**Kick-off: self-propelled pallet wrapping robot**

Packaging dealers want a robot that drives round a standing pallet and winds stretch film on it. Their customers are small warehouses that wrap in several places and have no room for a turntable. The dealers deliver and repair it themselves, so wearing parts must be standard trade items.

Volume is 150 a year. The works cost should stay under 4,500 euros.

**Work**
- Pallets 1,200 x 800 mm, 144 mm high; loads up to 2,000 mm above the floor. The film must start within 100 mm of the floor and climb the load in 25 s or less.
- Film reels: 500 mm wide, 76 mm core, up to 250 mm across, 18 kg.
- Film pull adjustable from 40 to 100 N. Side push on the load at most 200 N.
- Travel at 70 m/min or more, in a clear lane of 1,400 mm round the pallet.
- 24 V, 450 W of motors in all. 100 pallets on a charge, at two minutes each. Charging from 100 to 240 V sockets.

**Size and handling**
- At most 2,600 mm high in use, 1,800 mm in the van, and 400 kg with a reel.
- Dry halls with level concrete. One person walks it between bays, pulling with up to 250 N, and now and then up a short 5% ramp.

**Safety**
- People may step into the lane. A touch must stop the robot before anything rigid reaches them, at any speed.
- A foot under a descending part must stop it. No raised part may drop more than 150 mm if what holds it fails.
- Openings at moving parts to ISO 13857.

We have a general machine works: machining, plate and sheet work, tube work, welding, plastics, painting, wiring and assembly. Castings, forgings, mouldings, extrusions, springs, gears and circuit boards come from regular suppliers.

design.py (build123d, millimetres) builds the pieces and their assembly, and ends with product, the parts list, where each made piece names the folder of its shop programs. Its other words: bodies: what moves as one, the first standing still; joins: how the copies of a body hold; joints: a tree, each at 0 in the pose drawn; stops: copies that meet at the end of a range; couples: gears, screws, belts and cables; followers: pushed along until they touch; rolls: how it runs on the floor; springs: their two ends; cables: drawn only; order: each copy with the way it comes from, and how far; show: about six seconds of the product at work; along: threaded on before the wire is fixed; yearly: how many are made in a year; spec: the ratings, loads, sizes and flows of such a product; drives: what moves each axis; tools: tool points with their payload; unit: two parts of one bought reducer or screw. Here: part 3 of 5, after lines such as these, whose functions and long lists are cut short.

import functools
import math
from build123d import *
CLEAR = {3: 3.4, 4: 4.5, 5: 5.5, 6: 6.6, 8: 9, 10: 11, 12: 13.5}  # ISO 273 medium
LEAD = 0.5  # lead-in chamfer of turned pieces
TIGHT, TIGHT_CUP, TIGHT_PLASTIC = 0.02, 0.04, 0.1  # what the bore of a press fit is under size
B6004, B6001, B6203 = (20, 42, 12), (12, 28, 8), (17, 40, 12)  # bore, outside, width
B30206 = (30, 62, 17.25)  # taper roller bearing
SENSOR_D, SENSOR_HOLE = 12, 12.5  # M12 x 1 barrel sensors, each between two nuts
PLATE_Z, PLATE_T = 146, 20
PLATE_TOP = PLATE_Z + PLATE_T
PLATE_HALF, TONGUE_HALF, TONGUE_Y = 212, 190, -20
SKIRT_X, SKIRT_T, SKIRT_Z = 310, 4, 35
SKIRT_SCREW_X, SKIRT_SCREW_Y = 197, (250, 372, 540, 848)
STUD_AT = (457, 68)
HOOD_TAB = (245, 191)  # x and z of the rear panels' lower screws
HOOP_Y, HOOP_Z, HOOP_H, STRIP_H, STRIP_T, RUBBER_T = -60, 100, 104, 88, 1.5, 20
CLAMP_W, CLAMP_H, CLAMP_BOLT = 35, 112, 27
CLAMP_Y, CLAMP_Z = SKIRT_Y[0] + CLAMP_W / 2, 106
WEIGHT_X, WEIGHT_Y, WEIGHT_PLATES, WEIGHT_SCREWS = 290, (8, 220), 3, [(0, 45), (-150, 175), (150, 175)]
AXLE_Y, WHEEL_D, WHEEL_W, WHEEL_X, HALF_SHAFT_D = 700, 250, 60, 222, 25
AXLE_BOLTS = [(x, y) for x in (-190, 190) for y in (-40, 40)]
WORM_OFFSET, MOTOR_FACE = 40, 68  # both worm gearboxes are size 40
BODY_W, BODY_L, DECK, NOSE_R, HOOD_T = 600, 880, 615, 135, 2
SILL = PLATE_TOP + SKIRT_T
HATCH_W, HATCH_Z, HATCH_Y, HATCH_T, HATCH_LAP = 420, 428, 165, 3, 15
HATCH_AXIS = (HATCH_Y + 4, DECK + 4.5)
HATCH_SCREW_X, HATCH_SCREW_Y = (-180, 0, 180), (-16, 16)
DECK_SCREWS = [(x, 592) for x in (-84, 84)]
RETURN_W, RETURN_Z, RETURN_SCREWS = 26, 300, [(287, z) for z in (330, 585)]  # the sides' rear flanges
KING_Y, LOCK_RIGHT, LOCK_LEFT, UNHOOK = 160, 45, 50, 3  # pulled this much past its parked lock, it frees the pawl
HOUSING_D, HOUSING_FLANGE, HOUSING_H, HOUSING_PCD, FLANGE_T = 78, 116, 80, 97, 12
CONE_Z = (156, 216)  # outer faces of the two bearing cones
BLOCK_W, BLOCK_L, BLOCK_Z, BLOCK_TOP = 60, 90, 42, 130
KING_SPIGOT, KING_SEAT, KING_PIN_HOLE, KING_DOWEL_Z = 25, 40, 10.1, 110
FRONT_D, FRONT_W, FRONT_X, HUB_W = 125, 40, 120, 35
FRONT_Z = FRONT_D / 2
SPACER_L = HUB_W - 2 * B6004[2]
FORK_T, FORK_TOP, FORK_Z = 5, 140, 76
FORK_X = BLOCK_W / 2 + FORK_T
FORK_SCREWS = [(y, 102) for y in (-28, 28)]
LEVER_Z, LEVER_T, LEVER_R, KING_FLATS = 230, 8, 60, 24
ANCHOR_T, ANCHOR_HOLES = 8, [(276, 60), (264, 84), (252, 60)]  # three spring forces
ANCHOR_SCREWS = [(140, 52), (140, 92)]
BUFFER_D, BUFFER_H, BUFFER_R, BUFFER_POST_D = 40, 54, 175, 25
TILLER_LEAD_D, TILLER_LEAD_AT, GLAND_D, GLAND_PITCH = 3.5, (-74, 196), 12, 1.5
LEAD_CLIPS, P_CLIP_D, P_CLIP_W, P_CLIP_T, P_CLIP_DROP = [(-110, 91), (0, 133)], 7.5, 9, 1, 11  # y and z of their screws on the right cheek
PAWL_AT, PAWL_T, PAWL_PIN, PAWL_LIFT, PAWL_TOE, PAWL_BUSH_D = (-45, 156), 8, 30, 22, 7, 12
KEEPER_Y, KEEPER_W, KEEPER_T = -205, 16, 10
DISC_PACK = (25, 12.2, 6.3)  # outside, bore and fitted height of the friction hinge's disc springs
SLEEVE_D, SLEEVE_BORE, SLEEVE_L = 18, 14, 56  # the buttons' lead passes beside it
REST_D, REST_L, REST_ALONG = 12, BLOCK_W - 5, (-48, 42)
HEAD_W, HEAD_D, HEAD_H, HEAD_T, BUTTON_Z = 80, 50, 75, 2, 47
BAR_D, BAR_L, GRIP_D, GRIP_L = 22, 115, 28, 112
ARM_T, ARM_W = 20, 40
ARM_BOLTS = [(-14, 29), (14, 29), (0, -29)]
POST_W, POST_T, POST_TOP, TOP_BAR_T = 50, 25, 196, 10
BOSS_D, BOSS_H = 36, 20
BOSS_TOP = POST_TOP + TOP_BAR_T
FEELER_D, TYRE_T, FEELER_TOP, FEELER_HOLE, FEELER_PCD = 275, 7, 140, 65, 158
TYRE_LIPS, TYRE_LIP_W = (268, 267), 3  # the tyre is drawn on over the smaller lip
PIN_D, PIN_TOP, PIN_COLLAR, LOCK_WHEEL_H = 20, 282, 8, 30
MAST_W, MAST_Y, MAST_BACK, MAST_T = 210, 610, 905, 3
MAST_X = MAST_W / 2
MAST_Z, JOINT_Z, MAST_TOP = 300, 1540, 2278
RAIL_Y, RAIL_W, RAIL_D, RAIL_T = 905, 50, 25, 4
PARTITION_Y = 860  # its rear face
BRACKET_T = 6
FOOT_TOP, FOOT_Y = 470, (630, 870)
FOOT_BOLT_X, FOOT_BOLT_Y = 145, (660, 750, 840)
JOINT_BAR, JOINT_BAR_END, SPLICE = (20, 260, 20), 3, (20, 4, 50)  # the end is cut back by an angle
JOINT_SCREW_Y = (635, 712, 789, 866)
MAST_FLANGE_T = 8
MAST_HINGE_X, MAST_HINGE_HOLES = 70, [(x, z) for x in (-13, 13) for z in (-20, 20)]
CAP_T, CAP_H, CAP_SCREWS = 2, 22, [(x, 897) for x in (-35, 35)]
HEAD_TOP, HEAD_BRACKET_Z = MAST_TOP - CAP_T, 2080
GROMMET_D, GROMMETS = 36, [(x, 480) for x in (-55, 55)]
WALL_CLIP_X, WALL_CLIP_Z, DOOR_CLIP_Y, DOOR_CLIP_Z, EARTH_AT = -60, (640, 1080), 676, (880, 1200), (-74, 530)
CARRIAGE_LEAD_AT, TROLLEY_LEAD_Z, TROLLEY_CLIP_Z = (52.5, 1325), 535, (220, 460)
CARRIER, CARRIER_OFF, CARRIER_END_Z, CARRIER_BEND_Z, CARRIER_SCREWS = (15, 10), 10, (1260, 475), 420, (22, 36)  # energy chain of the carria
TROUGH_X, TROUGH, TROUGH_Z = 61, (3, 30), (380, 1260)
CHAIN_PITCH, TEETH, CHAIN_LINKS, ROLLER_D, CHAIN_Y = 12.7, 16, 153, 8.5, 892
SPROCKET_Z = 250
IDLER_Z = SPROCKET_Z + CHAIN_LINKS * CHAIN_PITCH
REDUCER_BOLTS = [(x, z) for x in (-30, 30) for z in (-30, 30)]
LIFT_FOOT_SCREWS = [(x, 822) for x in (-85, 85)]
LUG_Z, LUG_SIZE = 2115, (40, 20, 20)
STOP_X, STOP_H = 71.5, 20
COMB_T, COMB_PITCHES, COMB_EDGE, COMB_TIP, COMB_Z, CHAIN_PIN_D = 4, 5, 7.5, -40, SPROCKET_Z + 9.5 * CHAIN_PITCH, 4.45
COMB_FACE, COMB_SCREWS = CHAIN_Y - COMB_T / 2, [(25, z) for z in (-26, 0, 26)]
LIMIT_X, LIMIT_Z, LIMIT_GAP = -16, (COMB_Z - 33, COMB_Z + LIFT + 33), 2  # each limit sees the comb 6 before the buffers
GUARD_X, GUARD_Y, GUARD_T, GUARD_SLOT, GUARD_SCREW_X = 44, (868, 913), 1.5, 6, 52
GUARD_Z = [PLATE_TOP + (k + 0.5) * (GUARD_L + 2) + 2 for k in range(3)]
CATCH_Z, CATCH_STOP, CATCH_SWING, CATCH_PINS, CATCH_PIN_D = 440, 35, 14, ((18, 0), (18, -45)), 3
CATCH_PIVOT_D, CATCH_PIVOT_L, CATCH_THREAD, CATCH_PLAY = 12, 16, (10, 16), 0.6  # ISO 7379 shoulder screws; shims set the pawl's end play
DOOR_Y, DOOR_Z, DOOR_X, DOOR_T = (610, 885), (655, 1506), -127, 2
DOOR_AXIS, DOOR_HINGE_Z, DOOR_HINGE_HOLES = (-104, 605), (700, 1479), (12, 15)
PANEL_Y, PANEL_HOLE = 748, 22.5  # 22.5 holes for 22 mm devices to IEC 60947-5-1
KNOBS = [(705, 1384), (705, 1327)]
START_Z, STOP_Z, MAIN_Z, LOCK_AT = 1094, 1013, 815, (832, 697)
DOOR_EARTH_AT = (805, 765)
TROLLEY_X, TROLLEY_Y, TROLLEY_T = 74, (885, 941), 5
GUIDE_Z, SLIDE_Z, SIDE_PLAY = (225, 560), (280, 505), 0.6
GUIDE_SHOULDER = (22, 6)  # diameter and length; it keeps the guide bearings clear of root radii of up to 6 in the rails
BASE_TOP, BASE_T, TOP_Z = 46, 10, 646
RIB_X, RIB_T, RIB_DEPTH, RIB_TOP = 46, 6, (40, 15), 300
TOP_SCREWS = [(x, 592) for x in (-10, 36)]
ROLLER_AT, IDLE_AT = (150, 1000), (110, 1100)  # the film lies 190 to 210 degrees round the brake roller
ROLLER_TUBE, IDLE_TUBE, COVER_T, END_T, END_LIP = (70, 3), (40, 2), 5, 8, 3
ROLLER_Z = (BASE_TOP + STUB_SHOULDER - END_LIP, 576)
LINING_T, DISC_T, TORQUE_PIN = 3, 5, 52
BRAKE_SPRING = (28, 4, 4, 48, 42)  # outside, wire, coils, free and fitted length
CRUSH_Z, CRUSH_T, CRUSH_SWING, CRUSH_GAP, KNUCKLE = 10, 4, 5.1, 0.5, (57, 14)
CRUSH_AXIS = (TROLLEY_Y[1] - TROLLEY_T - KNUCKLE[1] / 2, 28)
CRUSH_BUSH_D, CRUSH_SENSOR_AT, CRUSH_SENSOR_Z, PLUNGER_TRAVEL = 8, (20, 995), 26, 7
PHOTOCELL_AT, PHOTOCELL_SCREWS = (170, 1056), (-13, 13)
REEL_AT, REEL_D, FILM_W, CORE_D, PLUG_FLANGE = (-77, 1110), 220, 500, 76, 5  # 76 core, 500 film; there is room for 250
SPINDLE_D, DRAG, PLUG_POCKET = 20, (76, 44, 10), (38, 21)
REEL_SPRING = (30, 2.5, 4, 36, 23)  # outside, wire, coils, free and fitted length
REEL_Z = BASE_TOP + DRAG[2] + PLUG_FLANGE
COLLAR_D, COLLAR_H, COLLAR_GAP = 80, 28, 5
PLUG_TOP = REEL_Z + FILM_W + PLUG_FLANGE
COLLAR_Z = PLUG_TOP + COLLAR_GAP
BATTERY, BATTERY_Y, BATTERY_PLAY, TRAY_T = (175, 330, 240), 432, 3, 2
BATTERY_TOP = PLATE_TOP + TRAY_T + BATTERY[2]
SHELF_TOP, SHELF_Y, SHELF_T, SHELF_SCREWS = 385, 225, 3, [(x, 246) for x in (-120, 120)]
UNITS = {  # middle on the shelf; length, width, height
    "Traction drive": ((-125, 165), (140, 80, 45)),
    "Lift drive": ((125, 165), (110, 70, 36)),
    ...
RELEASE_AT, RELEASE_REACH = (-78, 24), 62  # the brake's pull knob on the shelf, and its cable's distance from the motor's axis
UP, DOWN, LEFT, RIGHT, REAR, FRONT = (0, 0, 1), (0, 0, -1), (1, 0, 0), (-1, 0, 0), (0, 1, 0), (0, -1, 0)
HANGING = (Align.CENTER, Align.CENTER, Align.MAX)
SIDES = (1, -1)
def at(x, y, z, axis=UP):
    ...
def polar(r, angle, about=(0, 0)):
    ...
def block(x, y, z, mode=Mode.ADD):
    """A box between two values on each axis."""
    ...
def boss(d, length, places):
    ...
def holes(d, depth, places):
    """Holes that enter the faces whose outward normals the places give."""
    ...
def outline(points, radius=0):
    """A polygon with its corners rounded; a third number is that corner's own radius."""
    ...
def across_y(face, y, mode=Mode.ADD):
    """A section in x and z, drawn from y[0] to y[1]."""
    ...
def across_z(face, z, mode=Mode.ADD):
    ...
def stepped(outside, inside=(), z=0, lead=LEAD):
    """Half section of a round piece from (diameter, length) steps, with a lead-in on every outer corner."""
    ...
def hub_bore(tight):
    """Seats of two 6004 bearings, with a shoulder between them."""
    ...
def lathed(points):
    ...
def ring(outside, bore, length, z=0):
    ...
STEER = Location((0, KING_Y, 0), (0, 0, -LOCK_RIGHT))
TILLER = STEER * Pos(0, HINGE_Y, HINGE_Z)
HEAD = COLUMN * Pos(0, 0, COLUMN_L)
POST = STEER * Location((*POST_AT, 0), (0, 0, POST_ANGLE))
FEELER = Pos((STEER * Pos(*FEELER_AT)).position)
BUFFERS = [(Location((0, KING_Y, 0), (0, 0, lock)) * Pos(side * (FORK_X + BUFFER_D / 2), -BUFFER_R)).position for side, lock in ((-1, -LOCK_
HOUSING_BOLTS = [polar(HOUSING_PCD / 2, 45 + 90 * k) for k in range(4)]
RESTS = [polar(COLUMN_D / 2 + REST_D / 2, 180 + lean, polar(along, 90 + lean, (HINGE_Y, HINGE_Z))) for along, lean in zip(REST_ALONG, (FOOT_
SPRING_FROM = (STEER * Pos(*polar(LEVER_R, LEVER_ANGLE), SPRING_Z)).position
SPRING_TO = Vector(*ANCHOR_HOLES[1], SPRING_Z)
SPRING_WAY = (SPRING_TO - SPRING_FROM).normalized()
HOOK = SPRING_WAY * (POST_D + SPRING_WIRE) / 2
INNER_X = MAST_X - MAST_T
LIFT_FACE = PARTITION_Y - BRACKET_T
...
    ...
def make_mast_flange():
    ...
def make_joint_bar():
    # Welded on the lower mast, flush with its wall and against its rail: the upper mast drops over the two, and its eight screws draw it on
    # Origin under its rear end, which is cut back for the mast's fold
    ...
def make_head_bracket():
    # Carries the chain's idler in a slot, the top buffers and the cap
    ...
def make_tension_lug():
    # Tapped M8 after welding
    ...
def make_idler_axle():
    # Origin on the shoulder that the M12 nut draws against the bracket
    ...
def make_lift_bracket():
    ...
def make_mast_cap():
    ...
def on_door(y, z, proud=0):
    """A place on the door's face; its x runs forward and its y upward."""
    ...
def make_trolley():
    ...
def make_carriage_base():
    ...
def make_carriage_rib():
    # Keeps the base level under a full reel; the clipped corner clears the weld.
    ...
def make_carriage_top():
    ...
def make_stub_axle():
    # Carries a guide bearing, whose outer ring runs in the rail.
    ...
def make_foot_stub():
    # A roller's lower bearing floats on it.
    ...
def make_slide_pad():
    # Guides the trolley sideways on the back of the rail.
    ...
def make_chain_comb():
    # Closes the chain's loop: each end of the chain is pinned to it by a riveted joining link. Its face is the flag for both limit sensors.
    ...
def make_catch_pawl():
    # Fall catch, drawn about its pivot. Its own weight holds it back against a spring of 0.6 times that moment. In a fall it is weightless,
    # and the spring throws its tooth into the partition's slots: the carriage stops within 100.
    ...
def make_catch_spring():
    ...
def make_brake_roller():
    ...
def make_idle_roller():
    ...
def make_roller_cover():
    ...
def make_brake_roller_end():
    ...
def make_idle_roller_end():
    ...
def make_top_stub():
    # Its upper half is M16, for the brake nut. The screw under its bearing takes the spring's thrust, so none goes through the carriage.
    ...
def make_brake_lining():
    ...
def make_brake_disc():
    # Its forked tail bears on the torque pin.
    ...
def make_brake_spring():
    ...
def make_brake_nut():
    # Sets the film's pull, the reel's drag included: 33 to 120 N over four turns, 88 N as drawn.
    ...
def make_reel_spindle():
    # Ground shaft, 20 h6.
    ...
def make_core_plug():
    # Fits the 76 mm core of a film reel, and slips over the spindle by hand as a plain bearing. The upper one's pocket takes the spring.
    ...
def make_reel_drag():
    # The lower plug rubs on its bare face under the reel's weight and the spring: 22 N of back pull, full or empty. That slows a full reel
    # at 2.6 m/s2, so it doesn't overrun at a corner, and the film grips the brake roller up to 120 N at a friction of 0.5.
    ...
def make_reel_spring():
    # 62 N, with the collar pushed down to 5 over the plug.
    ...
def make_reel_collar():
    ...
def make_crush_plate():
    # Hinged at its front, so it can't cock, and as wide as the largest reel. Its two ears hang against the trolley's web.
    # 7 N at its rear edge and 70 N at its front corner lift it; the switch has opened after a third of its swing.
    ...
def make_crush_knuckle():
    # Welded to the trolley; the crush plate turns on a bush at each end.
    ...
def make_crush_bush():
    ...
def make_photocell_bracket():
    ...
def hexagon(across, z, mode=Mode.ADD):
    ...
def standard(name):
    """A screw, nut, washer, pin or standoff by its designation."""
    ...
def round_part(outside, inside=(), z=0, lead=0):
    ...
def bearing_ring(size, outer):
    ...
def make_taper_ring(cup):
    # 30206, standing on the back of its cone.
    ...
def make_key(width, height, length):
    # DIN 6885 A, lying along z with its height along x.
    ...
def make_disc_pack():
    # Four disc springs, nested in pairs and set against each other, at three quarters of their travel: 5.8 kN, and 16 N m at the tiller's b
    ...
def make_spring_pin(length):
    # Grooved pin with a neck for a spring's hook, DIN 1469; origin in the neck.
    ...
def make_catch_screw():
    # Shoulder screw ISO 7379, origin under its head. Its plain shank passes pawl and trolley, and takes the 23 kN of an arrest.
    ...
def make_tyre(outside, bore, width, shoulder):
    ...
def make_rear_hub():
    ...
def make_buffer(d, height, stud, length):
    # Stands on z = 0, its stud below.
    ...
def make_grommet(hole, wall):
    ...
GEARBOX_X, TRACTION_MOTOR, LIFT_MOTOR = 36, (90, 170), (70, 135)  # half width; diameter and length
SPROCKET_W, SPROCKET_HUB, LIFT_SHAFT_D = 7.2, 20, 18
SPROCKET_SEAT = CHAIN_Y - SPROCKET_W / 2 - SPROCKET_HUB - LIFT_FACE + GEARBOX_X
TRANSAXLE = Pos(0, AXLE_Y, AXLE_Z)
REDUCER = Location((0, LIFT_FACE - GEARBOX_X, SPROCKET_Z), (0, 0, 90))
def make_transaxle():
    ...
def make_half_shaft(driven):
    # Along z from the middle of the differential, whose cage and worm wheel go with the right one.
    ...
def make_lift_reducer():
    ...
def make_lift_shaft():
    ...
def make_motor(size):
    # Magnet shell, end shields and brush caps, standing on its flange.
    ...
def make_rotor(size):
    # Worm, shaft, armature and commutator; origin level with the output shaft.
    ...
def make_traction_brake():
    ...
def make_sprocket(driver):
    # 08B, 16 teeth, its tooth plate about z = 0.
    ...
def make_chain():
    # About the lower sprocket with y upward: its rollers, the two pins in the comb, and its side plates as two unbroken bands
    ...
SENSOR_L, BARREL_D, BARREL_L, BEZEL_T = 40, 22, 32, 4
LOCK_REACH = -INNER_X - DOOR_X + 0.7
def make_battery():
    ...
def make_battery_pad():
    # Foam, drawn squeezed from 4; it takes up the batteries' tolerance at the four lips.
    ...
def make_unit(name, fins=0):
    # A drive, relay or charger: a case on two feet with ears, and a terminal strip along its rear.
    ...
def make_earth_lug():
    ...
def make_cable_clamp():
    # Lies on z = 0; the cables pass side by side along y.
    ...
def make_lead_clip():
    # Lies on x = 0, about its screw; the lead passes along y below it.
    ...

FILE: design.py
def make_lead_gland():
    # Stands on z = 0, its thread below.
    with BuildPart() as gland:
        revolve(stepped([(GLAND_D, 13.5), (16.7, 16.5)], z=-8, lead=0), Axis.Z)
        chamfer(gland.edges().group_by(Axis.Z)[-1], 2.5)
        hexagon(15, (0, 3.5))
        Hole(3.25)
    return gland.part


def make_carrier_bracket():
    # End of the energy chain. Lies on y = 0; the chain comes up to z = 0, and the leads go on through its window.
    half = CARRIER[0] / 2
    with BuildPart() as bracket:
        block((-half, half), (0, 3), (0, CARRIER_SCREWS[1] + 7))
        block((-half, half), (0, CARRIER_OFF + CARRIER[1] / 2), (0, 14))
        block((2.5 - half, half - 2.5), (CARRIER_OFF - 3.5, CARRIER_OFF + 3.5), (0, 14), Mode.SUBTRACT)
        holes(CLEAR[4], 3, [at(0, 3, z, REAR) for z in CARRIER_SCREWS])
    return bracket.part


def make_crush_switch(moving):
    # Barrel and plunger, about the barrel's lower end.
    reach = CRUSH_SENSOR_Z - CRUSH_Z - CRUSH_T
    if moving:
        return round_part([(5, reach + 4), (7.8, 3)], z=-reach, lead=0.5)
    return round_part([(SENSOR_D, SENSOR_L)], [(5.1, 4), (8, 3 + PLUNGER_TRAVEL), (0, SENSOR_L - 7 - PLUNGER_TRAVEL)])


def make_panel_device(head, length=BARREL_L):
    # A 22 mm device: its head as steps above the panel, its threaded barrel below.
    return round_part([(BARREL_D, length), *head], z=-length, lead=0.4)


def make_panel_nut():
    with BuildPart() as nut:
        revolve(stepped([(30, 6)], [(BARREL_D, 6)], lead=0.3), Axis.Z)
        holes(4, 6, [at(*polar(15.5, 60 * k), 6) for k in range(6)])
    return nut.part


def make_stop_button():
    with BuildPart() as button:
        revolve(lathed([(0, -BARREL_L), (BARREL_D / 2, -BARREL_L), (BARREL_D / 2, 0), (14.5, 0), (14.5, 10), (11, 10), (11, 16), (20, 18), (20, 29, 6), (0, 31)]), Axis.Z)
    return button.part


def make_main_switch():
    with BuildPart() as switch:
        with BuildSketch():
            RectangleRounded(65, 65, 4)
        extrude(amount=BEZEL_T)
        boss(BARREL_D, BARREL_L, [at(0, 0, 0, DOWN)])
    return switch.part


def make_main_knob():
    with BuildPart() as knob:
        revolve(stepped([(44, 10)], lead=2), Axis.Z)
        with BuildSketch(Plane.XY.offset(10)):
            SlotOverall(40, 12, rotation=90)
        extrude(amount=16)
    return knob.part


def make_module(module):
    _, width, height = module
    with BuildPart() as part:
        with BuildSketch():
            RectangleRounded(width, height, 3)
        extrude(amount=BEZEL_T)
        Box(width - 22, height - 6, 24, align=HANGING)
        with Locations((0, 0, BEZEL_T)):
            Box(width - 24, height - 10, 1, align=HANGING, mode=Mode.SUBTRACT)
        holes(CLEAR[3], BEZEL_T, [at(s * (width / 2 - 5), 0, BEZEL_T) for s in SIDES])
    return part.part


def make_lock_plug():
    with BuildPart() as plug:
        revolve(stepped([(15, LOCK_REACH + 3), (18, 2)], z=-LOCK_REACH, lead=0.3), Axis.Z)
        block((-4, 4), (-4, 4), (-LOCK_REACH - 1.8, -LOCK_REACH))
        block((-0.8, 0.8), (-4, 4), (0, 5), Mode.SUBTRACT)
        holes(5, 12, [at(0, 0, -LOCK_REACH - 1.8, DOWN)])
    return plug.part


def make_lock_cam():
    with BuildPart() as cam:
        across_z(outline([(-8, 9), (-8, -38), (8, -38), (8, 9)], 5), (-2, 0))
        block((-4.05, 4.05), (-4.05, 4.05), (-2, 0), Mode.SUBTRACT)
    return cam.part


def make_door_leaf(moving):
    # Half of a surface hinge, about its pin.
    side, face = (-1 if moving else 1), MAST_Y - DOOR_AXIS[1]
    with BuildPart() as leaf:
        block((side * 4.2, side * 19), (face - 3, face), (-22, 22))
        for z in [(-7, 7)] if moving else [(-22, -7.1), (7.1, 22)]:
            boss(8, z[1] - z[0], [at(0, 0, z[0])])
            block((0, side * 4.2), (face - 3, face), z)
        Cylinder(2.03 if moving else 2, 44, mode=Mode.SUBTRACT if moving else Mode.ADD)
        holes(CLEAR[4], 3, [at(side * DOOR_HINGE_HOLES[0], face - 3, s * DOOR_HINGE_HOLES[1], FRONT) for s in SIDES])
    return leaf.part


def make_hatch_leaf(moving):
    # Half of a continuous offset hinge, about its pin.
    side, low, step = (-1, -1.5, HATCH_W / 7) if moving else (1, DECK - HATCH_AXIS[1], HATCH_W / 7)
    with BuildPart() as leaf:
        block((-HATCH_W / 2, HATCH_W / 2), (side * 3.2, side * 24), (low, low + 1.5))
        for k in range(moving, 7, 2):
            x = (k * step - HATCH_W / 2 + 0.1, (k + 1) * step - HATCH_W / 2 - 0.1)
            boss(6, x[1] - x[0], [at(x[0], 0, 0, LEFT)])
            block(x, (0, side * 3.2), (low, 0 if moving else -2))
        Cylinder(1.53 if moving else 1.5, HATCH_W - 0.2, rotation=(0, 90, 0), mode=Mode.SUBTRACT if moving else Mode.ADD)
        holes(CLEAR[4], 1.5, [at(x, HATCH_SCREW_Y[not moving], low + 1.5) for x in HATCH_SCREW_X])
    return leaf.part


def make_mast_leaf(upper):
    # Half of a surface hinge. The upper mast folds on it only for shipping, with its eight screws and the upper guards out and the chain off its idler,
    side, pin = (1 if upper else -1), -6.5
    with BuildPart() as leaf:
        across_y(outline([(-22, side * 6.2), (22, side * 6.2), (22, side * 30, 5), (-22, side * 30, 5)]), (-4, 0))
        for x in [(-8, 8)] if upper else [(-22, -8.1), (8.1, 22)]:
            boss(12, x[1] - x[0], [at(x[0], pin, 0, LEFT)])
            block(x, (-4, 0), (0, side * 6.2))
        with Locations(at(0, pin, 0, LEFT)):
            Cylinder(2.53 if upper else 2.5, 44, mode=Mode.SUBTRACT if upper else Mode.ADD)
        holes(CLEAR[6], 4, [at(x, -4, z, FRONT) for x, z in MAST_HINGE_HOLES if z * side > 0])
    return leaf.part


def make_tiller_button():
    with BuildPart() as button:
        with BuildSketch():
            SlotOverall(50, 26)
        extrude(amount=7)
        boss(BARREL_D, BARREL_L - 6, [at(0, 0, 0, DOWN)])
    return button.part


def make_head_cap():
    with BuildPart() as cap:
        with BuildSketch():
            RectangleRounded(HEAD_W, HEAD_D, 2 * HEAD_T)
        extrude(amount=3)
        fillet(cap.edges().group_by(Axis.Z)[-1], 1.5)
        with BuildSketch():
            RectangleRounded(HEAD_W - 2 * HEAD_T + TIGHT_PLASTIC, HEAD_D - 2 * HEAD_T + TIGHT_PLASTIC, HEAD_T)
            RectangleRounded(HEAD_W - 4 * HEAD_T, HEAD_D - 4 * HEAD_T, 1, mode=Mode.SUBTRACT)
        extrude(amount=-12)
    return cap.part


def make_grip():
    with BuildPart() as grip:
        revolve(lathed([(BAR_D / 2 - 0.3, 0), (GRIP_D / 2, 0, 1), (GRIP_D / 2, GRIP_L, 4), (0, GRIP_L), (0, GRIP_L - 3), (BAR_D / 2 - 0.3, GRIP_L - 3)]), Axis.Z)
    return grip.part


def make_feeler_knob():
    with BuildPart() as knob:
        revolve(lathed([(5, 0), (11, 0), (12, 8), (23, 11, 3), (23, 24, 6), (0, 27), (0, 18), (5, 18)]), Axis.Z)
    return knob.part


def make_lock_wheel():
    with BuildPart() as wheel:
        revolve(lathed([(PIN_D / 2, 0), (16, 0), (17, 18, 4), (40, 20, 4), (40, LOCK_WHEEL_H, 4), (PIN_D / 2, LOCK_WHEEL_H)]), Axis.Z)
        holes(22, 14, [at(*polar(44, 60 * k), 31) for k in range(6)])
    return wheel.part


# Screws and nuts without a nylon insert go in with medium thread locker, and so does the feeler's knob.
FASTENERS = {
    "Axle bolt": "ISO4017 M10x30", "Hub nut": "ISO10511 M12", "Housing screw": "ISO4762 M8x30", "Weight screw": "ISO4762 M10x80",
    "Fork screw": "ISO4762 M10x20", "Axle screw": "ISO7380 M8x16", "Kingpin washer": "ISO7089 M20", "Kingpin nut": "ISO10511 M20",
    "Post nut": "ISO4032 M10", "Anchor screw": "ISO4762 M8x25", "Buffer screw": "ISO4762 M12x70", "Pawl screw": "ISO7380 M8x25", "Pawl dowel": "ISO2338 6x24",
    "Skirt screw": "ISO4762 M8x20", "Clamp screw": "ISO7380 M8x40", "Clamp nut": "ISO10511 M8", "Stud screw": "ISO4762 M10x20",
    "Tiller bolt": "ISO4017 M12x100", "Tiller washer": "ISO7089 M12", "Tiller nut": "ISO10511 M12", "Rest bolt": "ISO4017 M8x70", "Rest nut": "ISO4035 M8",
    "Arm bolt": "ISO4017 M10x35", "Feeler screw": "ISO7380 M8x16",
    "Reducer screw": "ISO4762 M8x20", "Lift foot screw": "ISO4762 M8x20", "Sprocket screw": "ISO7380 M8x16", "Foot bolt": "ISO4762 M12x25",
    "Joint screw": "ISO7380 M6x16", "Idler washer": "ISO7089 M12", "Idler nut": "ISO10511 M12", "Jack screw": "ISO4017 M8x80", "Jack nut": "ISO4032 M8",
    "Mast hinge screw": "ISO7380 M6x12", "Mast hinge nut": "CLINCH M6", "Cap screw": "ISO7380 M6x8", "Sensor nut": "ISO4035 M12x1", "Guard screw": "ISO7380 M4x8", "Guard nut": "CLINCH M4",
    "Shelf screw": "ISO4762 M8x20", "Unit screw": "ISO7380 M5x8", "Shelf nut": "CLINCH M5", "Tie rod": "ROD M8x300", "Tie nut": "ISO10511 M8",
    "Nose screw": "ISO7380 M5x8", "Hood screw": "ISO7380 M6x10", "Hood nut": "CLINCH M6",
    "Hatch screw": "ISO7380 M4x12", "Hatch washer": "ISO7089 M4", "Hatch nut": "ISO10511 M4", "Hatch hinge screw": "ISO7380 M4x6", "Hatch hinge nut": "CLINCH M4",
    "Door hinge screw": "ISO7380 M4x8", "Door hinge nut": "CLINCH M4", "Module screw": "ISO7380 M3x10", "Module nut": "CLINCH M3",
    "Standoff": "STANDOFF M3x12", "Board screw": "ISO7380 M3x6", "Cam screw": "ISO7380 M5x8", "Earth stud": "STUD M5x12", "Earth nut": "ISO10511 M5",
    "Stub nut": "ISO4035 M10", "Pad screw": "ISO4762 M6x20", "Comb screw": "ISO4762 M6x20", "Comb nut": "ISO10511 M6", "Top screw": "ISO7380 M8x25", "Top nut": "ISO10511 M8",
    "Stub screw": "ISO7380 M8x16", "Thrust screw": "ISO4762 M5x10", "Torque pin": "ISO4017 M8x80", "Torque pin nut": "ISO10511 M8", "Spindle screw": "ISO7380 M10x25",
    "Crush screw": "ISO7380 M5x16", "Photocell screw": "ISO7380 M5x8", "Catch nut": "ISO10511 M10", "Reel washer": "ISO7089 M20",
    "Carrier screw": "ISO7380 M4x8", "Carrier nut": "CLINCH M4", "Clip screw": "ISO7380 M4x6",
}


# ---------------------------------------------------------------- assembly
if __name__ == "__main__":
    bolt = lambda name: standard(FASTENERS[name])
    inner_6004, outer_6004, inner_6001, outer_6001, inner_6203, outer_6203 = (bearing_ring(size, outer) for size in (B6004, B6001, B6203) for outer in (False, True))
    cone, cup, seal, spacer = make_taper_ring(False), make_taper_ring(True), ring(B30206[1], 40, 7), make_bearing_spacer()
    end_washer, sensor, panel_nut = ring(24, 8.4, 2), round_part([(SENSOR_D, SENSOR_L)], lead=0.5), make_panel_nut()
    sides = [(s, (s, 0, 0)) for s in SIDES]
    half_shafts = [TRANSAXLE * at(0, 0, 0, way) for _, way in sides]
    front_wheels = [STEER * at(s * FRONT_X, 0, FRONT_Z, way) for s, way in sides]
    wheel_bearings = [wheel * Pos(0, 0, z) for wheel in front_wheels for z in (-HUB_W / 2, SPACER_L / 2)]
    kingpin_bearings = [at(0, KING_Y, CONE_Z[0]), at(0, KING_Y, CONE_Z[1], DOWN)]
    feeler_bearings = [FEELER * Pos(0, 0, FEELER_TOP - z) for z in (HUB_W, B6004[2])]
    posts = [Pos(p.X, p.Y, LEVER_Z + LEVER_T) for p in (SPRING_FROM, SPRING_TO)]
    pawl = Location(Plane((PAWL_AT[0], TONGUE_Y - 0.3, PAWL_AT[1]), x_dir=LEFT, z_dir=FRONT))
    bars = [HEAD * at(s * HEAD_W / 2, 0, HEAD_T + HEAD_H / 2, way) for s, way in sides]
    button = HEAD * Location(Plane((0, -HEAD_D / 2, HEAD_T + BUTTON_Z), x_dir=LEFT, z_dir=FRONT))
    sprocket = Location(Plane((0, CHAIN_Y, SPROCKET_Z), x_dir=RIGHT, z_dir=REAR))
    idler = sprocket * Pos(0, IDLER_Z - SPROCKET_Z)
    lift_shaft = sprocket * Pos(0, 0, LIFT_FACE - GEARBOX_X - CHAIN_Y)
    rails = [Location((s * INNER_X, RAIL_Y, 0), (0, 0, 90 * s)) for s in SIDES]
    guides = [at(s * TROLLEY_X, RAIL_Y, z, way) for s, way in sides for z in GUIDE_Z]
    slides = [Location(Plane((s * TROLLEY_X, RAIL_Y, z), x_dir=UP, z_dir=way)) for s, way in sides for z in SLIDE_Z]
    rollers = [Pos(*ROLLER_AT), Pos(*IDLE_AT)]
    roller_ends = [[roller * at(0, 0, ROLLER_Z[0]), roller * at(0, 0, ROLLER_Z[1], DOWN)] for roller in rollers]
    roller_bearings = [place * Pos(0, 0, END_LIP) for ends in roller_ends for place in ends]
    plugs = [at(*REEL_AT, REEL_Z - PLUG_FLANGE), at(*REEL_AT, PLUG_TOP, DOWN)]
    photocell = Pos(*PHOTOCELL_AT, TOP_Z + BRACKET_T)
    limits = [at(LIMIT_X, COMB_FACE - LIMIT_GAP, z, FRONT) for z in LIMIT_Z]
    sensor_walls = [(at(0, SHELF_Y + SHELF_T, LEVER_Z + LEVER_T / 2, REAR), SHELF_T), *[(at(LIMIT_X, PARTITION_Y - MAST_T, z, FRONT), MAST_T) for z in LIMIT_Z],
                    (at(*CRUSH_SENSOR_AT, BASE_TOP), BASE_T), (photocell * at(22, 0, 40, LEFT), MAST_T), (at(*RELEASE_AT, SHELF_TOP), SHELF_T)]
    earths = [Location(Plane((EARTH_AT[0], MAST_Y + MAST_T, EARTH_AT[1]), x_dir=RIGHT, z_dir=REAR)), on_door(*DOOR_EARTH_AT, -DOOR_T) * Rot(0, 180, 0)]
    behind = lambda place, depth: place * at(0, 0, -depth, DOWN)
    catch_screws = [CATCH * Pos(0, z, PAWL_T + CATCH_PLAY / 2) for z in (0, CATCH_STOP)]
    comb_screws = [at(x, TROLLEY_Y[1], COMB_Z + z, REAR) for x, z in COMB_SCREWS]
    carrier_places = carrier_screws(0, PARTITION_Y + 3, REAR) + carrier_screws(1, TROLLEY_Y[1] - TROLLEY_T - 3, FRONT)
    buffers = [at(b.X, b.Y, PLATE_Z, DOWN) for b in BUFFERS]
    guard_places = guard_screws(PARTITION_Y + GUARD_T, MAST_Z, MAST_TOP)
    mast_hinge_screws = [at(s * MAST_HINGE_X + x, MAST_Y - 4, JOINT_Z + z, FRONT) for z in (-MAST_HINGE_HOLES[1][1], MAST_HINGE_HOLES[1][1]) for s in SIDES for x, _ in MAST_HINGE_HOLES[::2]]
    top_screws = [at(x, TROLLEY_Y[1] + BRACKET_T, z, REAR) for x, z in TOP_SCREWS]
    crush_bushes = [at(s * KNUCKLE[0] / 2, *CRUSH_AXIS, way) for s, way in sides]
    shelf_screws = [at(*p, SHELF_TOP - 2 * SHELF_T, DOWN) if name == "Charger" else at(*p, SHELF_TOP + SHELF_T) for name in UNITS for p in unit_screws(name)]
    hood_screws = [(at(*p, DECK), MAST_T) for p in DECK_SCREWS] + [(at(s * x, BODY_L + HOOD_T, z, REAR), t) for spots, t in (([HOOD_TAB], SKIRT_T), (RETURN_SCREWS, HOOD_T)) for s in SIDES for x, z in spots]
    door_screws = [(at(DOOR_AXIS[0] + s * DOOR_HINGE_HOLES[0], MAST_Y - 3, z + u * DOOR_HINGE_HOLES[1], FRONT), t) for s, t in ((1, MAST_T), (-1, DOOR_T)) for z in DOOR_HINGE_Z for u in SIDES]
    door_hinges = [Pos(*DOOR_AXIS, z) for z in DOOR_HINGE_Z]
    panel_holes = KNOBS + [(PANEL_Y, z) for z in (START_Z, STOP_Z, MAIN_Z)] + [LOCK_AT]
    on_shelf = lambda name: Pos(*UNITS[name][0], SHELF_TOP)
    assembly = Compound(children=[
        Pos(0, 0, PLATE_Z) * make_base_plate(),  # Base plate-1
        *[Pos(0, 0, PLATE_TOP + k * PLATE_T) * make_nose_weight() for k in range(WEIGHT_PLATES)],  # Nose weight
        *[at(*p, PLATE_TOP + WEIGHT_PLATES * PLATE_T) * bolt("Weight screw") for p in WEIGHT_SCREWS],  # Weight screw
        Location() * make_skirt_left(),  # Skirt left-1
        Location() * make_skirt_right(),  # Skirt right-1
        *[at(s * SKIRT_SCREW_X, y, SILL) * bolt("Skirt screw") for s in SIDES for y in SKIRT_SCREW_Y],  # Skirt screw

        Pos(0, HOOP_Y, HOOP_Z) * make_bumper_strip(),  # Bumper strip-1
        Pos(0, HOOP_Y, HOOP_Z) * make_bumper_rubber(),  # Bumper rubber-1
        Pos(0, HOOP_Y, HOOP_Z) * make_bumper_switch(),  # Bumper switch-1
        *[Pos(s * (SKIRT_X + STRIP_T + RUBBER_T / 2), CLAMP_Y, CLAMP_Z) * make_bumper_clamp() for s in SIDES],  # Bumper clamp
        *[at(s * (SKIRT_X + STRIP_T + RUBBER_T), CLAMP_Y, HOOP_Z + z * CLAMP_BOLT, way) * bolt("Clamp screw") for s, way in sides for z in SIDES],  # Clamp screw
        *[at(s * (SKIRT_X - SKIRT_T), CLAMP_Y, HOOP_Z + z * CLAMP_BOLT, (-s, 0, 0)) * bolt("Clamp nut") for s in SIDES for z in SIDES],  # Clamp nut
        *[at(s * SKIRT_X, *STUD_AT, way) * make_lashing_stud() for s, way in sides],  # Lashing stud
        *[at(s * (SKIRT_X - SKIRT_T), *STUD_AT, (-s, 0, 0)) * bolt("Stud screw") for s in SIDES],  # Stud screw

        TRANSAXLE * make_transaxle(),  # Transaxle-1
        half_shafts[0] * make_half_shaft(False),  # Half shaft left-1
        half_shafts[1] * make_half_shaft(True),  # Half shaft right-1
        TRANSAXLE * Pos(0, -WORM_OFFSET, MOTOR_FACE) * make_motor(TRACTION_MOTOR),  # Traction motor-1
        TRANSAXLE * Pos(0, -WORM_OFFSET) * make_rotor(TRACTION_MOTOR),  # Traction rotor-1
        TRANSAXLE * Pos(0, -WORM_OFFSET, MOTOR_FACE + TRACTION_MOTOR[1]) * make_traction_brake(),  # Traction brake-1
        *[TRANSAXLE * at(x, y, 6, DOWN) * bolt("Axle bolt") for x, y in AXLE_BOLTS],  # Axle bolt
        *[shaft * Pos(HALF_SHAFT_D / 2 - 4, 0, WHEEL_X + WHEEL_W / 2) * make_key(8, 7, 45) for shaft in half_shafts],  # Wheel key
        *[shaft * Pos(0, 0, WHEEL_X + WHEEL_W / 2) * make_rear_hub() for shaft in half_shafts],  # Rear hub
        *[shaft * Pos(0, 0, WHEEL_X + WHEEL_W / 2) * make_tyre(WHEEL_D, 190, WHEEL_W, 10) for shaft in half_shafts],  # Rear tyre
        *[shaft * Pos(0, 0, WHEEL_X + WHEEL_W) * ring(37, 13, 3) for shaft in half_shafts],  # Hub washer
        *[shaft * Pos(0, 0, WHEEL_X + WHEEL_W + 3) * bolt("Hub nut") for shaft in half_shafts],  # Hub nut

        Pos(0, KING_Y, PLATE_Z) * make_kingpin_housing(),  # Kingpin housing-1
        *[at(x, KING_Y + y, PLATE_TOP + FLANGE_T) * bolt("Housing screw") for x, y in HOUSING_BOLTS],  # Housing screw
        *[place * cup for place in kingpin_bearings],  # Kingpin cup
        *[place * cone for place in kingpin_bearings],  # Kingpin cone
        *[place * Pos(0, 0, -9) * seal for place in kingpin_bearings],  # Kingpin seal
        STEER * Pos(0, 0, BLOCK_Z) * make_steering_block(),  # Steering block-1
        STEER * Pos(0, 0, BLOCK_TOP) * make_kingpin(),  # Kingpin-1
        STEER * at(0, -40, KING_DOWEL_Z, REAR) * round_part([(KING_PIN_HOLE + 0.05, 80)], [(6, 80)], lead=0.8),  # Kingpin dowel-1
        *[STEER * Pos(s * (FORK_X - FORK_T / 2) - FORK_T / 2, 0, 0) * make_fork_cheek() for s in SIDES],  # Fork cheek
        STEER * make_fork_web(),  # Fork web-1
        STEER * Pos(FORK_X, KEEPER_Y, FORK_TOP - KEEPER_T) * make_pawl_keeper(),  # Pawl keeper-1
        *[STEER * at(s * FORK_X, y, z, way) * bolt("Fork screw") for s, way in sides for y, z in FORK_SCREWS],  # Fork screw
        *[STEER * Pos(-FORK_X, *p) * make_lead_clip() for p in LEAD_CLIPS],  # Lead clip
        *[STEER * at(-FORK_X - P_CLIP_T, *p, RIGHT) * bolt("Clip screw") for p in LEAD_CLIPS],  # Clip screw
        at(*TILLER_LEAD_AT, PLATE_Z, DOWN) * make_lead_gland(),  # Lead gland-1
        STEER * at(0, 0, FRONT_Z, LEFT) * make_front_axle(),  # Front axle-1
        *[STEER * at(s * BLOCK_W / 2, 0, FRONT_Z, way) * make_axle_sleeve() for s, way in sides],  # Axle sleeve
        *[wheel * round_part([(95, HUB_W)], hub_bore(TIGHT), -HUB_W / 2, LEAD) for wheel in front_wheels],  # Front hub
        *[wheel * make_tyre(FRONT_D, 95, FRONT_W, 6) for wheel in front_wheels],  # Front tyre
        *[place * inner_6004 for place in wheel_bearings],  # Wheel bearing inner
        *[place * outer_6004 for place in wheel_bearings],  # Wheel bearing outer
        *[place * spacer for place in [wheel * Pos(0, 0, -SPACER_L / 2) for wheel in front_wheels] + [feeler_bearings[0] * Pos(0, 0, B6004[2])]],  # Bearing spacer
        *[wheel * Pos(0, 0, HUB_W / 2) * end_washer for wheel in front_wheels],  # Axle washer
        *[wheel * Pos(0, 0, HUB_W / 2 + 2) * bolt("Axle screw") for wheel in front_wheels],  # Axle screw
        STEER * Pos(0, 0, CONE_Z[1]) * make_lever_spacer(),  # Lever spacer-1
        STEER * Pos(0, 0, LEVER_Z) * make_steering_lever(),  # Steering lever-1
        STEER * Pos(0, 0, LEVER_Z + LEVER_T) * bolt("Kingpin washer"),  # Kingpin washer-1
        STEER * Pos(0, 0, LEVER_Z + LEVER_T + 3) * bolt("Kingpin nut"),  # Kingpin nut-1
        Location() * make_spring_anchor(),  # Spring anchor-1
        *[at(*p, PLATE_TOP + ANCHOR_T) * bolt("Anchor screw") for p in ANCHOR_SCREWS],  # Anchor screw
        *[post * make_spring_post() for post in posts],  # Spring post
        *[post * at(0, 0, -t, DOWN) * bolt("Post nut") for post, t in zip(posts, (LEVER_T, ANCHOR_T))],  # Post nut
        Location(Plane(SPRING_FROM - HOOK, x_dir=SPRING_WAY.cross(Vector(UP)), z_dir=SPRING_WAY)) * make_steering_spring(),  # Steering spring-1
        *[place * make_buffer_post() for place in buffers],  # Buffer post
        *[place * make_steering_buffer() for place in buffers],  # Steering buffer
        *[place * Pos(0, 0, BUFFER_H) * bolt("Buffer screw") for place in buffers],  # Buffer screw
        pawl * make_parking_pawl(),  # Parking pawl-1
        pawl * Pos(0, 0, -0.3) * make_pawl_bush(),  # Pawl bush-1
        pawl * Pos(0, 0, PAWL_T + 3.3) * bolt("Pawl screw"),  # Pawl screw-1
        pawl * Pos(-PAWL_PIN, 0, -14.3) * bolt("Pawl dowel"),  # Pawl dowel-1

        TILLER * make_tiller_column(),  # Tiller column-1
        TILLER * at(0, 0, 0, LEFT) * make_tiller_sleeve(),  # Tiller sleeve-1
        *[TILLER * at(s * SLEEVE_L / 2, 0, 0, way) * round_part([(SLEEVE_BORE, 13), (24, 2)], [(12.06, 15)], -13) for s, way in sides],  # Tiller bush
        TILLER * at(-FORK_X, 0, 0, RIGHT) * bolt("Tiller bolt"),  # Tiller bolt-1
        TILLER * at(FORK_X, 0, 0, LEFT) * make_disc_pack(),  # Tiller disc pack-1
        TILLER * at(FORK_X + DISC_PACK[2], 0, 0, LEFT) * bolt("Tiller washer"),  # Tiller washer-1
        TILLER * at(FORK_X + DISC_PACK[2] + 2.5, 0, 0, LEFT) * bolt("Tiller nut"),  # Tiller nut-1
        *[STEER * at(BLOCK_W / 2, *p, RIGHT) * make_tiller_rest() for p in RESTS],  # Tiller rest
        *[STEER * at(FORK_X, *p, LEFT) * bolt("Rest bolt") for p in RESTS],  # Rest bolt
        *[STEER * at(BLOCK_W / 2 - REST_L, *p, RIGHT) * bolt("Rest nut") for p in RESTS],  # Rest nut
        HEAD * make_head_floor(),  # Head floor-1
        HEAD * at(0, 0, HEAD_T, DOWN) * make_grommet(16, HEAD_T),  # Head grommet-1
        HEAD * Pos(0, 0, HEAD_T) * make_tiller_head(),  # Tiller head-1
        HEAD * Pos(0, 0, HEAD_T + HEAD_H) * make_head_cap(),  # Head cap-1
        *[bar * make_handlebar() for bar in bars],  # Handlebar
        *[bar * Pos(0, 0, BAR_L + 3 - GRIP_L) * make_grip() for bar in bars],  # Grip
        button * make_tiller_button(),  # Tiller button-1
        *[button * Pos(s * 12, 0, 7) * round_part([(17, 3)], lead=1) for s in SIDES],  # Tiller button cap
        button * at(0, 0, -HEAD_T, DOWN) * panel_nut,  # Tiller button nut-1

        STEER * Pos(0, 0, BLOCK_Z - ARM_T) * make_feeler_arm(),  # Feeler arm-1
        *[STEER * at(*p, BLOCK_Z - ARM_T, DOWN) * bolt("Arm bolt") for p in ARM_BOLTS],  # Arm bolt
        POST * Pos(0, 0, BLOCK_Z) * make_feeler_post(),  # Feeler post-1
        POST * Pos(0, 0, POST_TOP) * make_feeler_bar(),  # Feeler bar-1
        FEELER * Pos(0, 0, BOSS_TOP - BOSS_H) * make_feeler_boss(),  # Feeler boss-1
        FEELER * Pos(0, 0, FEELER_TOP) * make_feeler_pin(),  # Feeler pin-1
        FEELER * Pos(0, 0, BOSS_TOP) * make_lock_wheel(),  # Lock wheel-1
        FEELER * Pos(0, 0, PIN_TOP) * make_feeler_knob(),  # Feeler knob-1
        FEELER * Pos(0, 0, FEELER_TOP - HUB_W) * make_feeler_wheel(),  # Feeler wheel-1
        FEELER * Pos(0, 0, FEELER_TOP - HUB_W + TYRE_LIP_W) * make_feeler_tyre(),  # Feeler tyre-1
        *[place * inner_6004 for place in feeler_bearings],  # Feeler bearing inner
        *[place * outer_6004 for place in feeler_bearings],  # Feeler bearing outer
        FEELER * at(0, 0, FEELER_TOP - HUB_W, DOWN) * end_washer,  # Feeler washer-1
        FEELER * at(0, 0, FEELER_TOP - HUB_W - 2, DOWN) * bolt("Feeler screw"),  # Feeler screw-1

        Location() * make_lower_mast_left(),  # Lower mast left-1
        Location() * make_lower_mast_right(),  # Lower mast right-1
        Location() * make_lower_partition(),  # Lower partition-1
        Pos(0, 0, JOINT_Z - MAST_FLANGE_T) * make_mast_flange(),  # Mast flange-1
        *[rail * Pos(0, 0, PLATE_TOP) * make_lower_rail() for rail in rails],  # Lower rail
        *[Pos(s * (INNER_X - RAIL_D / 2), RAIL_Y + RAIL_W / 2, JOINT_Z - 10) * make_rail_splice() for s in SIDES],  # Rail splice
        Pos(TROUGH_X, PARTITION_Y, TROUGH_Z[0]) * make_trough_strip(),  # Trough strip-1
        *[Location((s * MAST_X, sum(FOOT_Y) / 2, PLATE_TOP), (0, 0, 90 - 90 * s)) * make_mast_foot() for s in SIDES],  # Mast foot
        *[at(s * FOOT_BOLT_X, y, PLATE_TOP + BRACKET_T) * bolt("Foot bolt") for s in SIDES for y in FOOT_BOLT_Y],  # Foot bolt
        Location() * make_deck_angle(),  # Deck angle-1
        Location() * make_upper_mast_left(),  # Upper mast left-1
        Location() * make_upper_mast_right(),  # Upper mast right-1
        Location() * make_upper_partition(),  # Upper partition-1
        Location() * make_head_bracket(),  # Head bracket-1
        Pos(0, PARTITION_Y + LUG_SIZE[1] / 2, LUG_Z) * make_tension_lug(),  # Tension lug-1
        *[rail * Pos(0, 0, JOINT_Z) * make_upper_rail() for rail in rails],  # Upper rail
        *[Pos(s * (INNER_X - JOINT_BAR[0] / 2), RAIL_Y - RAIL_W / 2, JOINT_Z) * make_joint_bar() for s in SIDES],  # Joint bar
        *[at(s * MAST_X, y, JOINT_Z + JOINT_BAR[2] / 2, way) * bolt("Joint screw") for s, way in sides for y in JOINT_SCREW_Y],  # Joint screw
        *[Pos(s * MAST_HINGE_X, MAST_Y, JOINT_Z) * make_mast_leaf(False) for s in SIDES],  # Mast hinge
        *[Pos(s * MAST_HINGE_X, MAST_Y, JOINT_Z) * make_mast_leaf(True) for s in SIDES],  # Mast hinge leaf
        *[place * bolt("Mast hinge screw") for place in mast_hinge_screws],  # Mast hinge screw
        *[behind(place, 4 + MAST_T) * bolt("Mast hinge nut") for place in mast_hinge_screws],  # Mast hinge nut
        Location() * make_mast_cap(),  # Mast cap-1
        *[at(*p, MAST_TOP) * bolt("Cap screw") for p in CAP_SCREWS],  # Cap screw
        *[place * make_grommet(GROMMET_D, MAST_T) for place in [at(x, MAST_Y, z, REAR) for x, z in GROMMETS] + [at(0, 190, SHELF_TOP, DOWN)]],  # Grommet
        at(CARRIAGE_LEAD_AT[0], PARTITION_Y, CARRIAGE_LEAD_AT[1], FRONT) * make_grommet(16, MAST_T),  # Small grommet-1
        *[place * make_cable_clamp() for place in [Location((WALL_CLIP_X, MAST_Y + MAST_T, z), (-90, 0, 0)) for z in WALL_CLIP_Z] + [on_door(DOOR_CLIP_Y, z, -DOOR_T) * Rot(180, 0, 0) for z in DOOR_CLIP_Z]
          + [Location((0, TROLLEY_Y[1], z), (-90, 0, 0)) for z in TROLLEY_CLIP_Z]],  # Cable clamp
        *[earth * Pos(0, 0, -t) * bolt("Earth stud") for earth, t in zip(earths, (MAST_T, DOOR_T))],  # Earth stud
        *[earth * ring(10, 5.3, 0.6) for earth in earths],  # Earth lock washer
        *[earth * Pos(0, 0, 0.6) * make_earth_lug() for earth in earths],  # Earth lug
        *[earth * Pos(0, 0, 1.4) * bolt("Earth nut") for earth in earths],  # Earth nut

        Location() * make_lift_bracket(),  # Lift bracket-1
        *[at(*p, PLATE_TOP + BRACKET_T) * bolt("Lift foot screw") for p in LIFT_FOOT_SCREWS],  # Lift foot screw
        REDUCER * make_lift_reducer(),  # Lift reducer-1
        lift_shaft * make_lift_shaft(),  # Lift shaft-1
        REDUCER * Location((0, -WORM_OFFSET, MOTOR_FACE), (0, 0, 45)) * make_motor(LIFT_MOTOR),  # Lift motor-1
        REDUCER * Pos(0, -WORM_OFFSET) * make_rotor(LIFT_MOTOR),  # Lift rotor-1
        *[at(x, PARTITION_Y, SPROCKET_Z + z, REAR) * bolt("Reducer screw") for x, z in REDUCER_BOLTS],  # Reducer screw
        lift_shaft * Pos(LIFT_SHAFT_D / 2 - 3.5, 0, SPROCKET_SEAT + 13) * make_key(6, 6, 20),  # Sprocket key-1
        sprocket * make_sprocket(True),  # Drive sprocket-1
        idler * make_sprocket(False),  # Idler sprocket-1
        idler * round_part([(25, 18)], [(16, 18)], -9, LEAD),  # Idler race-1
        *[place * end_washer for place in (sprocket * Pos(0, 0, SPROCKET_W / 2), idler * Pos(0, 0, 9))],  # Sprocket washer
        *[place * bolt("Sprocket screw") for place in (sprocket * Pos(0, 0, SPROCKET_W / 2 + 2), idler * Pos(0, 0, 11))],  # Sprocket screw
        at(0, PARTITION_Y, IDLER_Z, REAR) * make_idler_axle(),  # Idler axle-1
        at(0, LIFT_FACE, IDLER_Z, FRONT) * bolt("Idler washer"),  # Idler washer-1
        at(0, LIFT_FACE - 2.5, IDLER_Z, FRONT) * bolt("Idler nut"),  # Idler nut-1
        at(0, PARTITION_Y + LUG_SIZE[1] / 2 + 1, IDLER_Z - 16 - 80, DOWN) * bolt("Jack screw"),  # Jack screw-1
        at(0, PARTITION_Y + LUG_SIZE[1] / 2 + 1, LUG_Z, DOWN) * bolt("Jack nut"),  # Jack nut-1
        sprocket * make_chain(),  # Lift chain-1
        *[at(s * STOP_X, RAIL_Y, z, way) * make_buffer(20, STOP_H, 6, BRACKET_T) for z, way in ((PLATE_TOP, UP), (HEAD_TOP - BRACKET_T, DOWN)) for s in SIDES],  # Lift buffer
        *[place * sensor for place in limits],  # Limit sensor
        *[Location((0, 0, z), (0, 90 - 90 * s, 0)) * make_chain_guard() for z in GUARD_Z for s in SIDES],  # Chain guard
        *[place * bolt("Guard screw") for place in guard_places],  # Guard screw
        *[behind(place, GUARD_T + MAST_T) * bolt("Guard nut") for place in guard_places],  # Guard nut
        *[Location((CARRIAGE_LEAD_AT[0], y, z), (0, 0, turn)) * make_carrier_bracket() for y, z, turn in zip((PARTITION_Y, TROLLEY_Y[1] - TROLLEY_T), CARRIER_END_Z, (0, 180))],  # Carrier bracket
        *[place * bolt("Carrier screw") for place in carrier_places],  # Carrier screw
        *[behind(place, 3 + MAST_T) * bolt("Carrier nut") for place in carrier_places[:2]],  # Carrier nut

        Location() * make_trolley(),  # Trolley-1
        at(CARRIAGE_LEAD_AT[0], TROLLEY_Y[1], TROLLEY_LEAD_Z, FRONT) * make_grommet(16, TROLLEY_T),  # Trolley grommet-1
        Pos(0, 0, BASE_TOP - BASE_T) * make_carriage_base(),  # Carriage base-1
        *[Pos(s * (RIB_X + RIB_T / 2), TROLLEY_Y[1], BASE_TOP) * make_carriage_rib() for s in SIDES],  # Carriage rib
        Location() * make_carriage_top(),  # Carriage top-1
        *[place * bolt("Top screw") for place in top_screws],  # Top screw
        *[behind(place, BRACKET_T + TROLLEY_T) * bolt("Top nut") for place in top_screws],  # Top nut
        *[guide * make_stub_axle() for guide in guides],  # Stub axle
        *[roller * Pos(0, 0, BASE_TOP) * make_foot_stub() for roller in rollers],  # Foot stub
        *[place * bolt("Stub nut") for place in [guide * at(0, 0, -TROLLEY_T, DOWN) for guide in guides] + [roller * at(0, 0, BASE_TOP - BASE_T, DOWN) for roller in rollers]],  # Stub nut
        *[guide * Pos(0, 0, GUIDE_SHOULDER[1]) * inner_6203 for guide in guides],  # Guide bearing inner
        *[guide * Pos(0, 0, GUIDE_SHOULDER[1]) * outer_6203 for guide in guides],  # Guide bearing outer
        *[slide * make_slide_pad() for slide in slides],  # Slide pad
        *[slide * at(0, 0, -TROLLEY_T, DOWN) * bolt("Pad screw") for slide in slides],  # Pad screw
        Pos(0, 0, COMB_Z) * make_chain_comb(),  # Chain comb-1
        *[place * bolt("Comb screw") for place in comb_screws],  # Comb screw
        *[behind(place, TROLLEY_T + COMB_T) * bolt("Comb nut") for place in comb_screws],  # Comb nut
        CATCH * make_catch_pawl(),  # Catch pawl-1
        *[place * make_catch_screw() for place in catch_screws],  # Catch screw
        *[place * Pos(0, 0, -CATCH_PIVOT_L) * ring(18, CATCH_PIVOT_D + 0.1, CATCH_SHIM) for place in catch_screws],  # Catch shim
        *[behind(place, CATCH_PIVOT_L) * bolt("Catch nut") for place in catch_screws],  # Catch nut
        CATCH * Pos(*CATCH_PINS[0], CATCH_NECK) * make_spring_pin(12),  # Catch pin-1
        CATCH * Pos(*CATCH_PINS[1], CATCH_NECK) * make_spring_pin(20),  # Catch anchor pin-1
        Location(Plane(CATCH_ENDS[1].position, x_dir=REAR, z_dir=UP)) * make_catch_spring(),  # Catch spring-1
        rollers[0] * Pos(0, 0, ROLLER_Z[0] + END_T) * make_brake_roller(),  # Brake roller-1
        rollers[0] * Pos(0, 0, REEL_Z) * make_roller_cover(),  # Roller cover-1
        *[place * make_brake_roller_end() for place in roller_ends[0]],  # Brake roller end
        rollers[1] * Pos(0, 0, ROLLER_Z[0] + END_T) * make_idle_roller(),  # Idle roller-1
        *[place * make_idle_roller_end() for place in roller_ends[1]],  # Idle roller end
        *[place * inner_6001 for place in roller_bearings],  # Roller bearing inner
        *[place * outer_6001 for place in roller_bearings],  # Roller bearing outer
        *[roller * Pos(0, 0, ROLLER_Z[1]) * make_top_stub() for roller in rollers],  # Top stub
        *[place * Pos(0, 0, B6001[2]) * ring(15, 5.3, 1.2) for place in roller_bearings[1::2]],  # Thrust washer
        *[place * Pos(0, 0, B6001[2] + 1.2) * bolt("Thrust screw") for place in roller_bearings[1::2]],  # Thrust screw
        *[roller * Pos(0, 0, TOP_Z + BRACKET_T) * bolt("Stub screw") for roller in rollers],  # Stub screw
        rollers[0] * Pos(0, 0, ROLLER_Z[1]) * make_brake_lining(),  # Brake lining-1
        rollers[0] * Pos(0, 0, ROLLER_Z[1] + LINING_T) * make_brake_disc(),  # Brake disc-1
        rollers[0] * Pos(0, 0, BRAKE_Z) * make_brake_spring(),  # Brake spring-1
        rollers[0] * Pos(0, 0, BRAKE_Z + BRAKE_SPRING[4]) * make_brake_nut(),  # Brake nut-1
        rollers[0] * Pos(-TORQUE_PIN, 0, TOP_Z + BRACKET_T) * bolt("Torque pin"),  # Torque pin-1
        rollers[0] * at(-TORQUE_PIN, 0, TOP_Z, DOWN) * bolt("Torque pin nut"),  # Torque pin nut-1
        Pos(*REEL_AT, BASE_TOP) * make_reel_spindle(),  # Reel spindle-1
        at(*REEL_AT, BASE_TOP - BASE_T, DOWN) * bolt("Spindle screw"),  # Spindle screw-1
        Pos(*REEL_AT, BASE_TOP) * make_reel_drag(),  # Reel drag-1
        *[plug * make_core_plug() for plug in plugs],  # Core plug
        Pos(*REEL_AT, PLUG_TOP - PLUG_POCKET[1]) * bolt("Reel washer"),  # Reel washer-1
        Pos(*REEL_AT, COLLAR_Z - REEL_SPRING[4]) * make_reel_spring(),  # Reel spring-1
        Pos(*REEL_AT, REEL_Z) * ring(REEL_D, CORE_D, FILM_W),  # Film reel-1
        Pos(*REEL_AT, COLLAR_Z) * make_reel_collar(),  # Reel collar-1
        at(REEL_AT[0] - SPINDLE_D / 2, REEL_AT[1], COLLAR_Z + COLLAR_H / 2, RIGHT) * round_part([(8, 34), (15, 6), (26, 14)], lead=1),  # Thumb screw-1
        Location() * make_crush_plate(),  # Crush plate-1
        Pos(0, *CRUSH_AXIS) * make_crush_knuckle(),  # Crush knuckle-1
        *[place * make_crush_bush() for place in crush_bushes],  # Crush bush
        *[place * Pos(0, 0, CRUSH_T + 2 * CRUSH_GAP + 2) * bolt("Crush screw") for place in crush_bushes],  # Crush screw
        Pos(*CRUSH_SENSOR_AT, CRUSH_SENSOR_Z) * make_crush_switch(False),  # Crush sensor-1
        Pos(*CRUSH_SENSOR_AT, CRUSH_SENSOR_Z) * make_crush_switch(True),  # Crush plunger-1

        photocell * make_photocell_bracket(),  # Photocell bracket-1
        *[photocell * Pos(0, y, MAST_T) * bolt("Photocell screw") for y in PHOTOCELL_SCREWS],  # Photocell screw
        photocell * at(SENSOR_L, 0, 40, RIGHT) * sensor,  # Photocell-1

        Pos(0, 0, PLATE_TOP) * make_battery_tray(),  # Battery tray-1
        *[Location((s * BATTERY[0] / 2, BATTERY_Y, PLATE_TOP + TRAY_T), (0, 0, 90 - 90 * s)) * make_battery() for s in SIDES],  # Battery
        *[Location((0, BATTERY_Y, PLATE_TOP + TRAY_T), (0, 0, 90 * k)) * Pos(0, BATTERY[0] if k % 2 else BATTERY[1] / 2) * make_battery_pad() for k in range(4)],  # Battery pad
        Pos(0, BATTERY_Y, BATTERY_TOP) * make_battery_bar(),  # Battery bar-1
        *[at(s * SKIRT_SCREW_X, BATTERY_Y, BATTERY_TOP + 24) * bolt("Tie rod") for s in SIDES],  # Tie rod
        *[at(s * SKIRT_SCREW_X, BATTERY_Y, z, way) * bolt("Tie nut") for z, way in ((PLATE_Z, DOWN), (BATTERY_TOP + 8, UP)) for s in SIDES],  # Tie nut
        Location() * make_shelf(),  # Shelf-1
        *[at(*p, PLATE_TOP + TRAY_T + SHELF_T) * bolt("Shelf screw") for p in SHELF_SCREWS],  # Shelf screw
        on_shelf("Traction drive") * make_unit("Traction drive", 10),  # Traction drive-1
        on_shelf("Lift drive") * make_unit("Lift drive", 8),  # Lift drive-1
        on_shelf("Contactor") * make_unit("Contactor"),  # Contactor-1
        on_shelf("Fuse holder") * make_unit("Fuse holder"),  # Fuse holder-1
        on_shelf("Battery plug") * make_unit("Battery plug"),  # Battery plug-1
        on_shelf("Safety relay") * make_unit("Safety relay"),  # Safety relay-1
        on_shelf("Terminal strip") * make_unit("Terminal strip"),  # Terminal strip-1
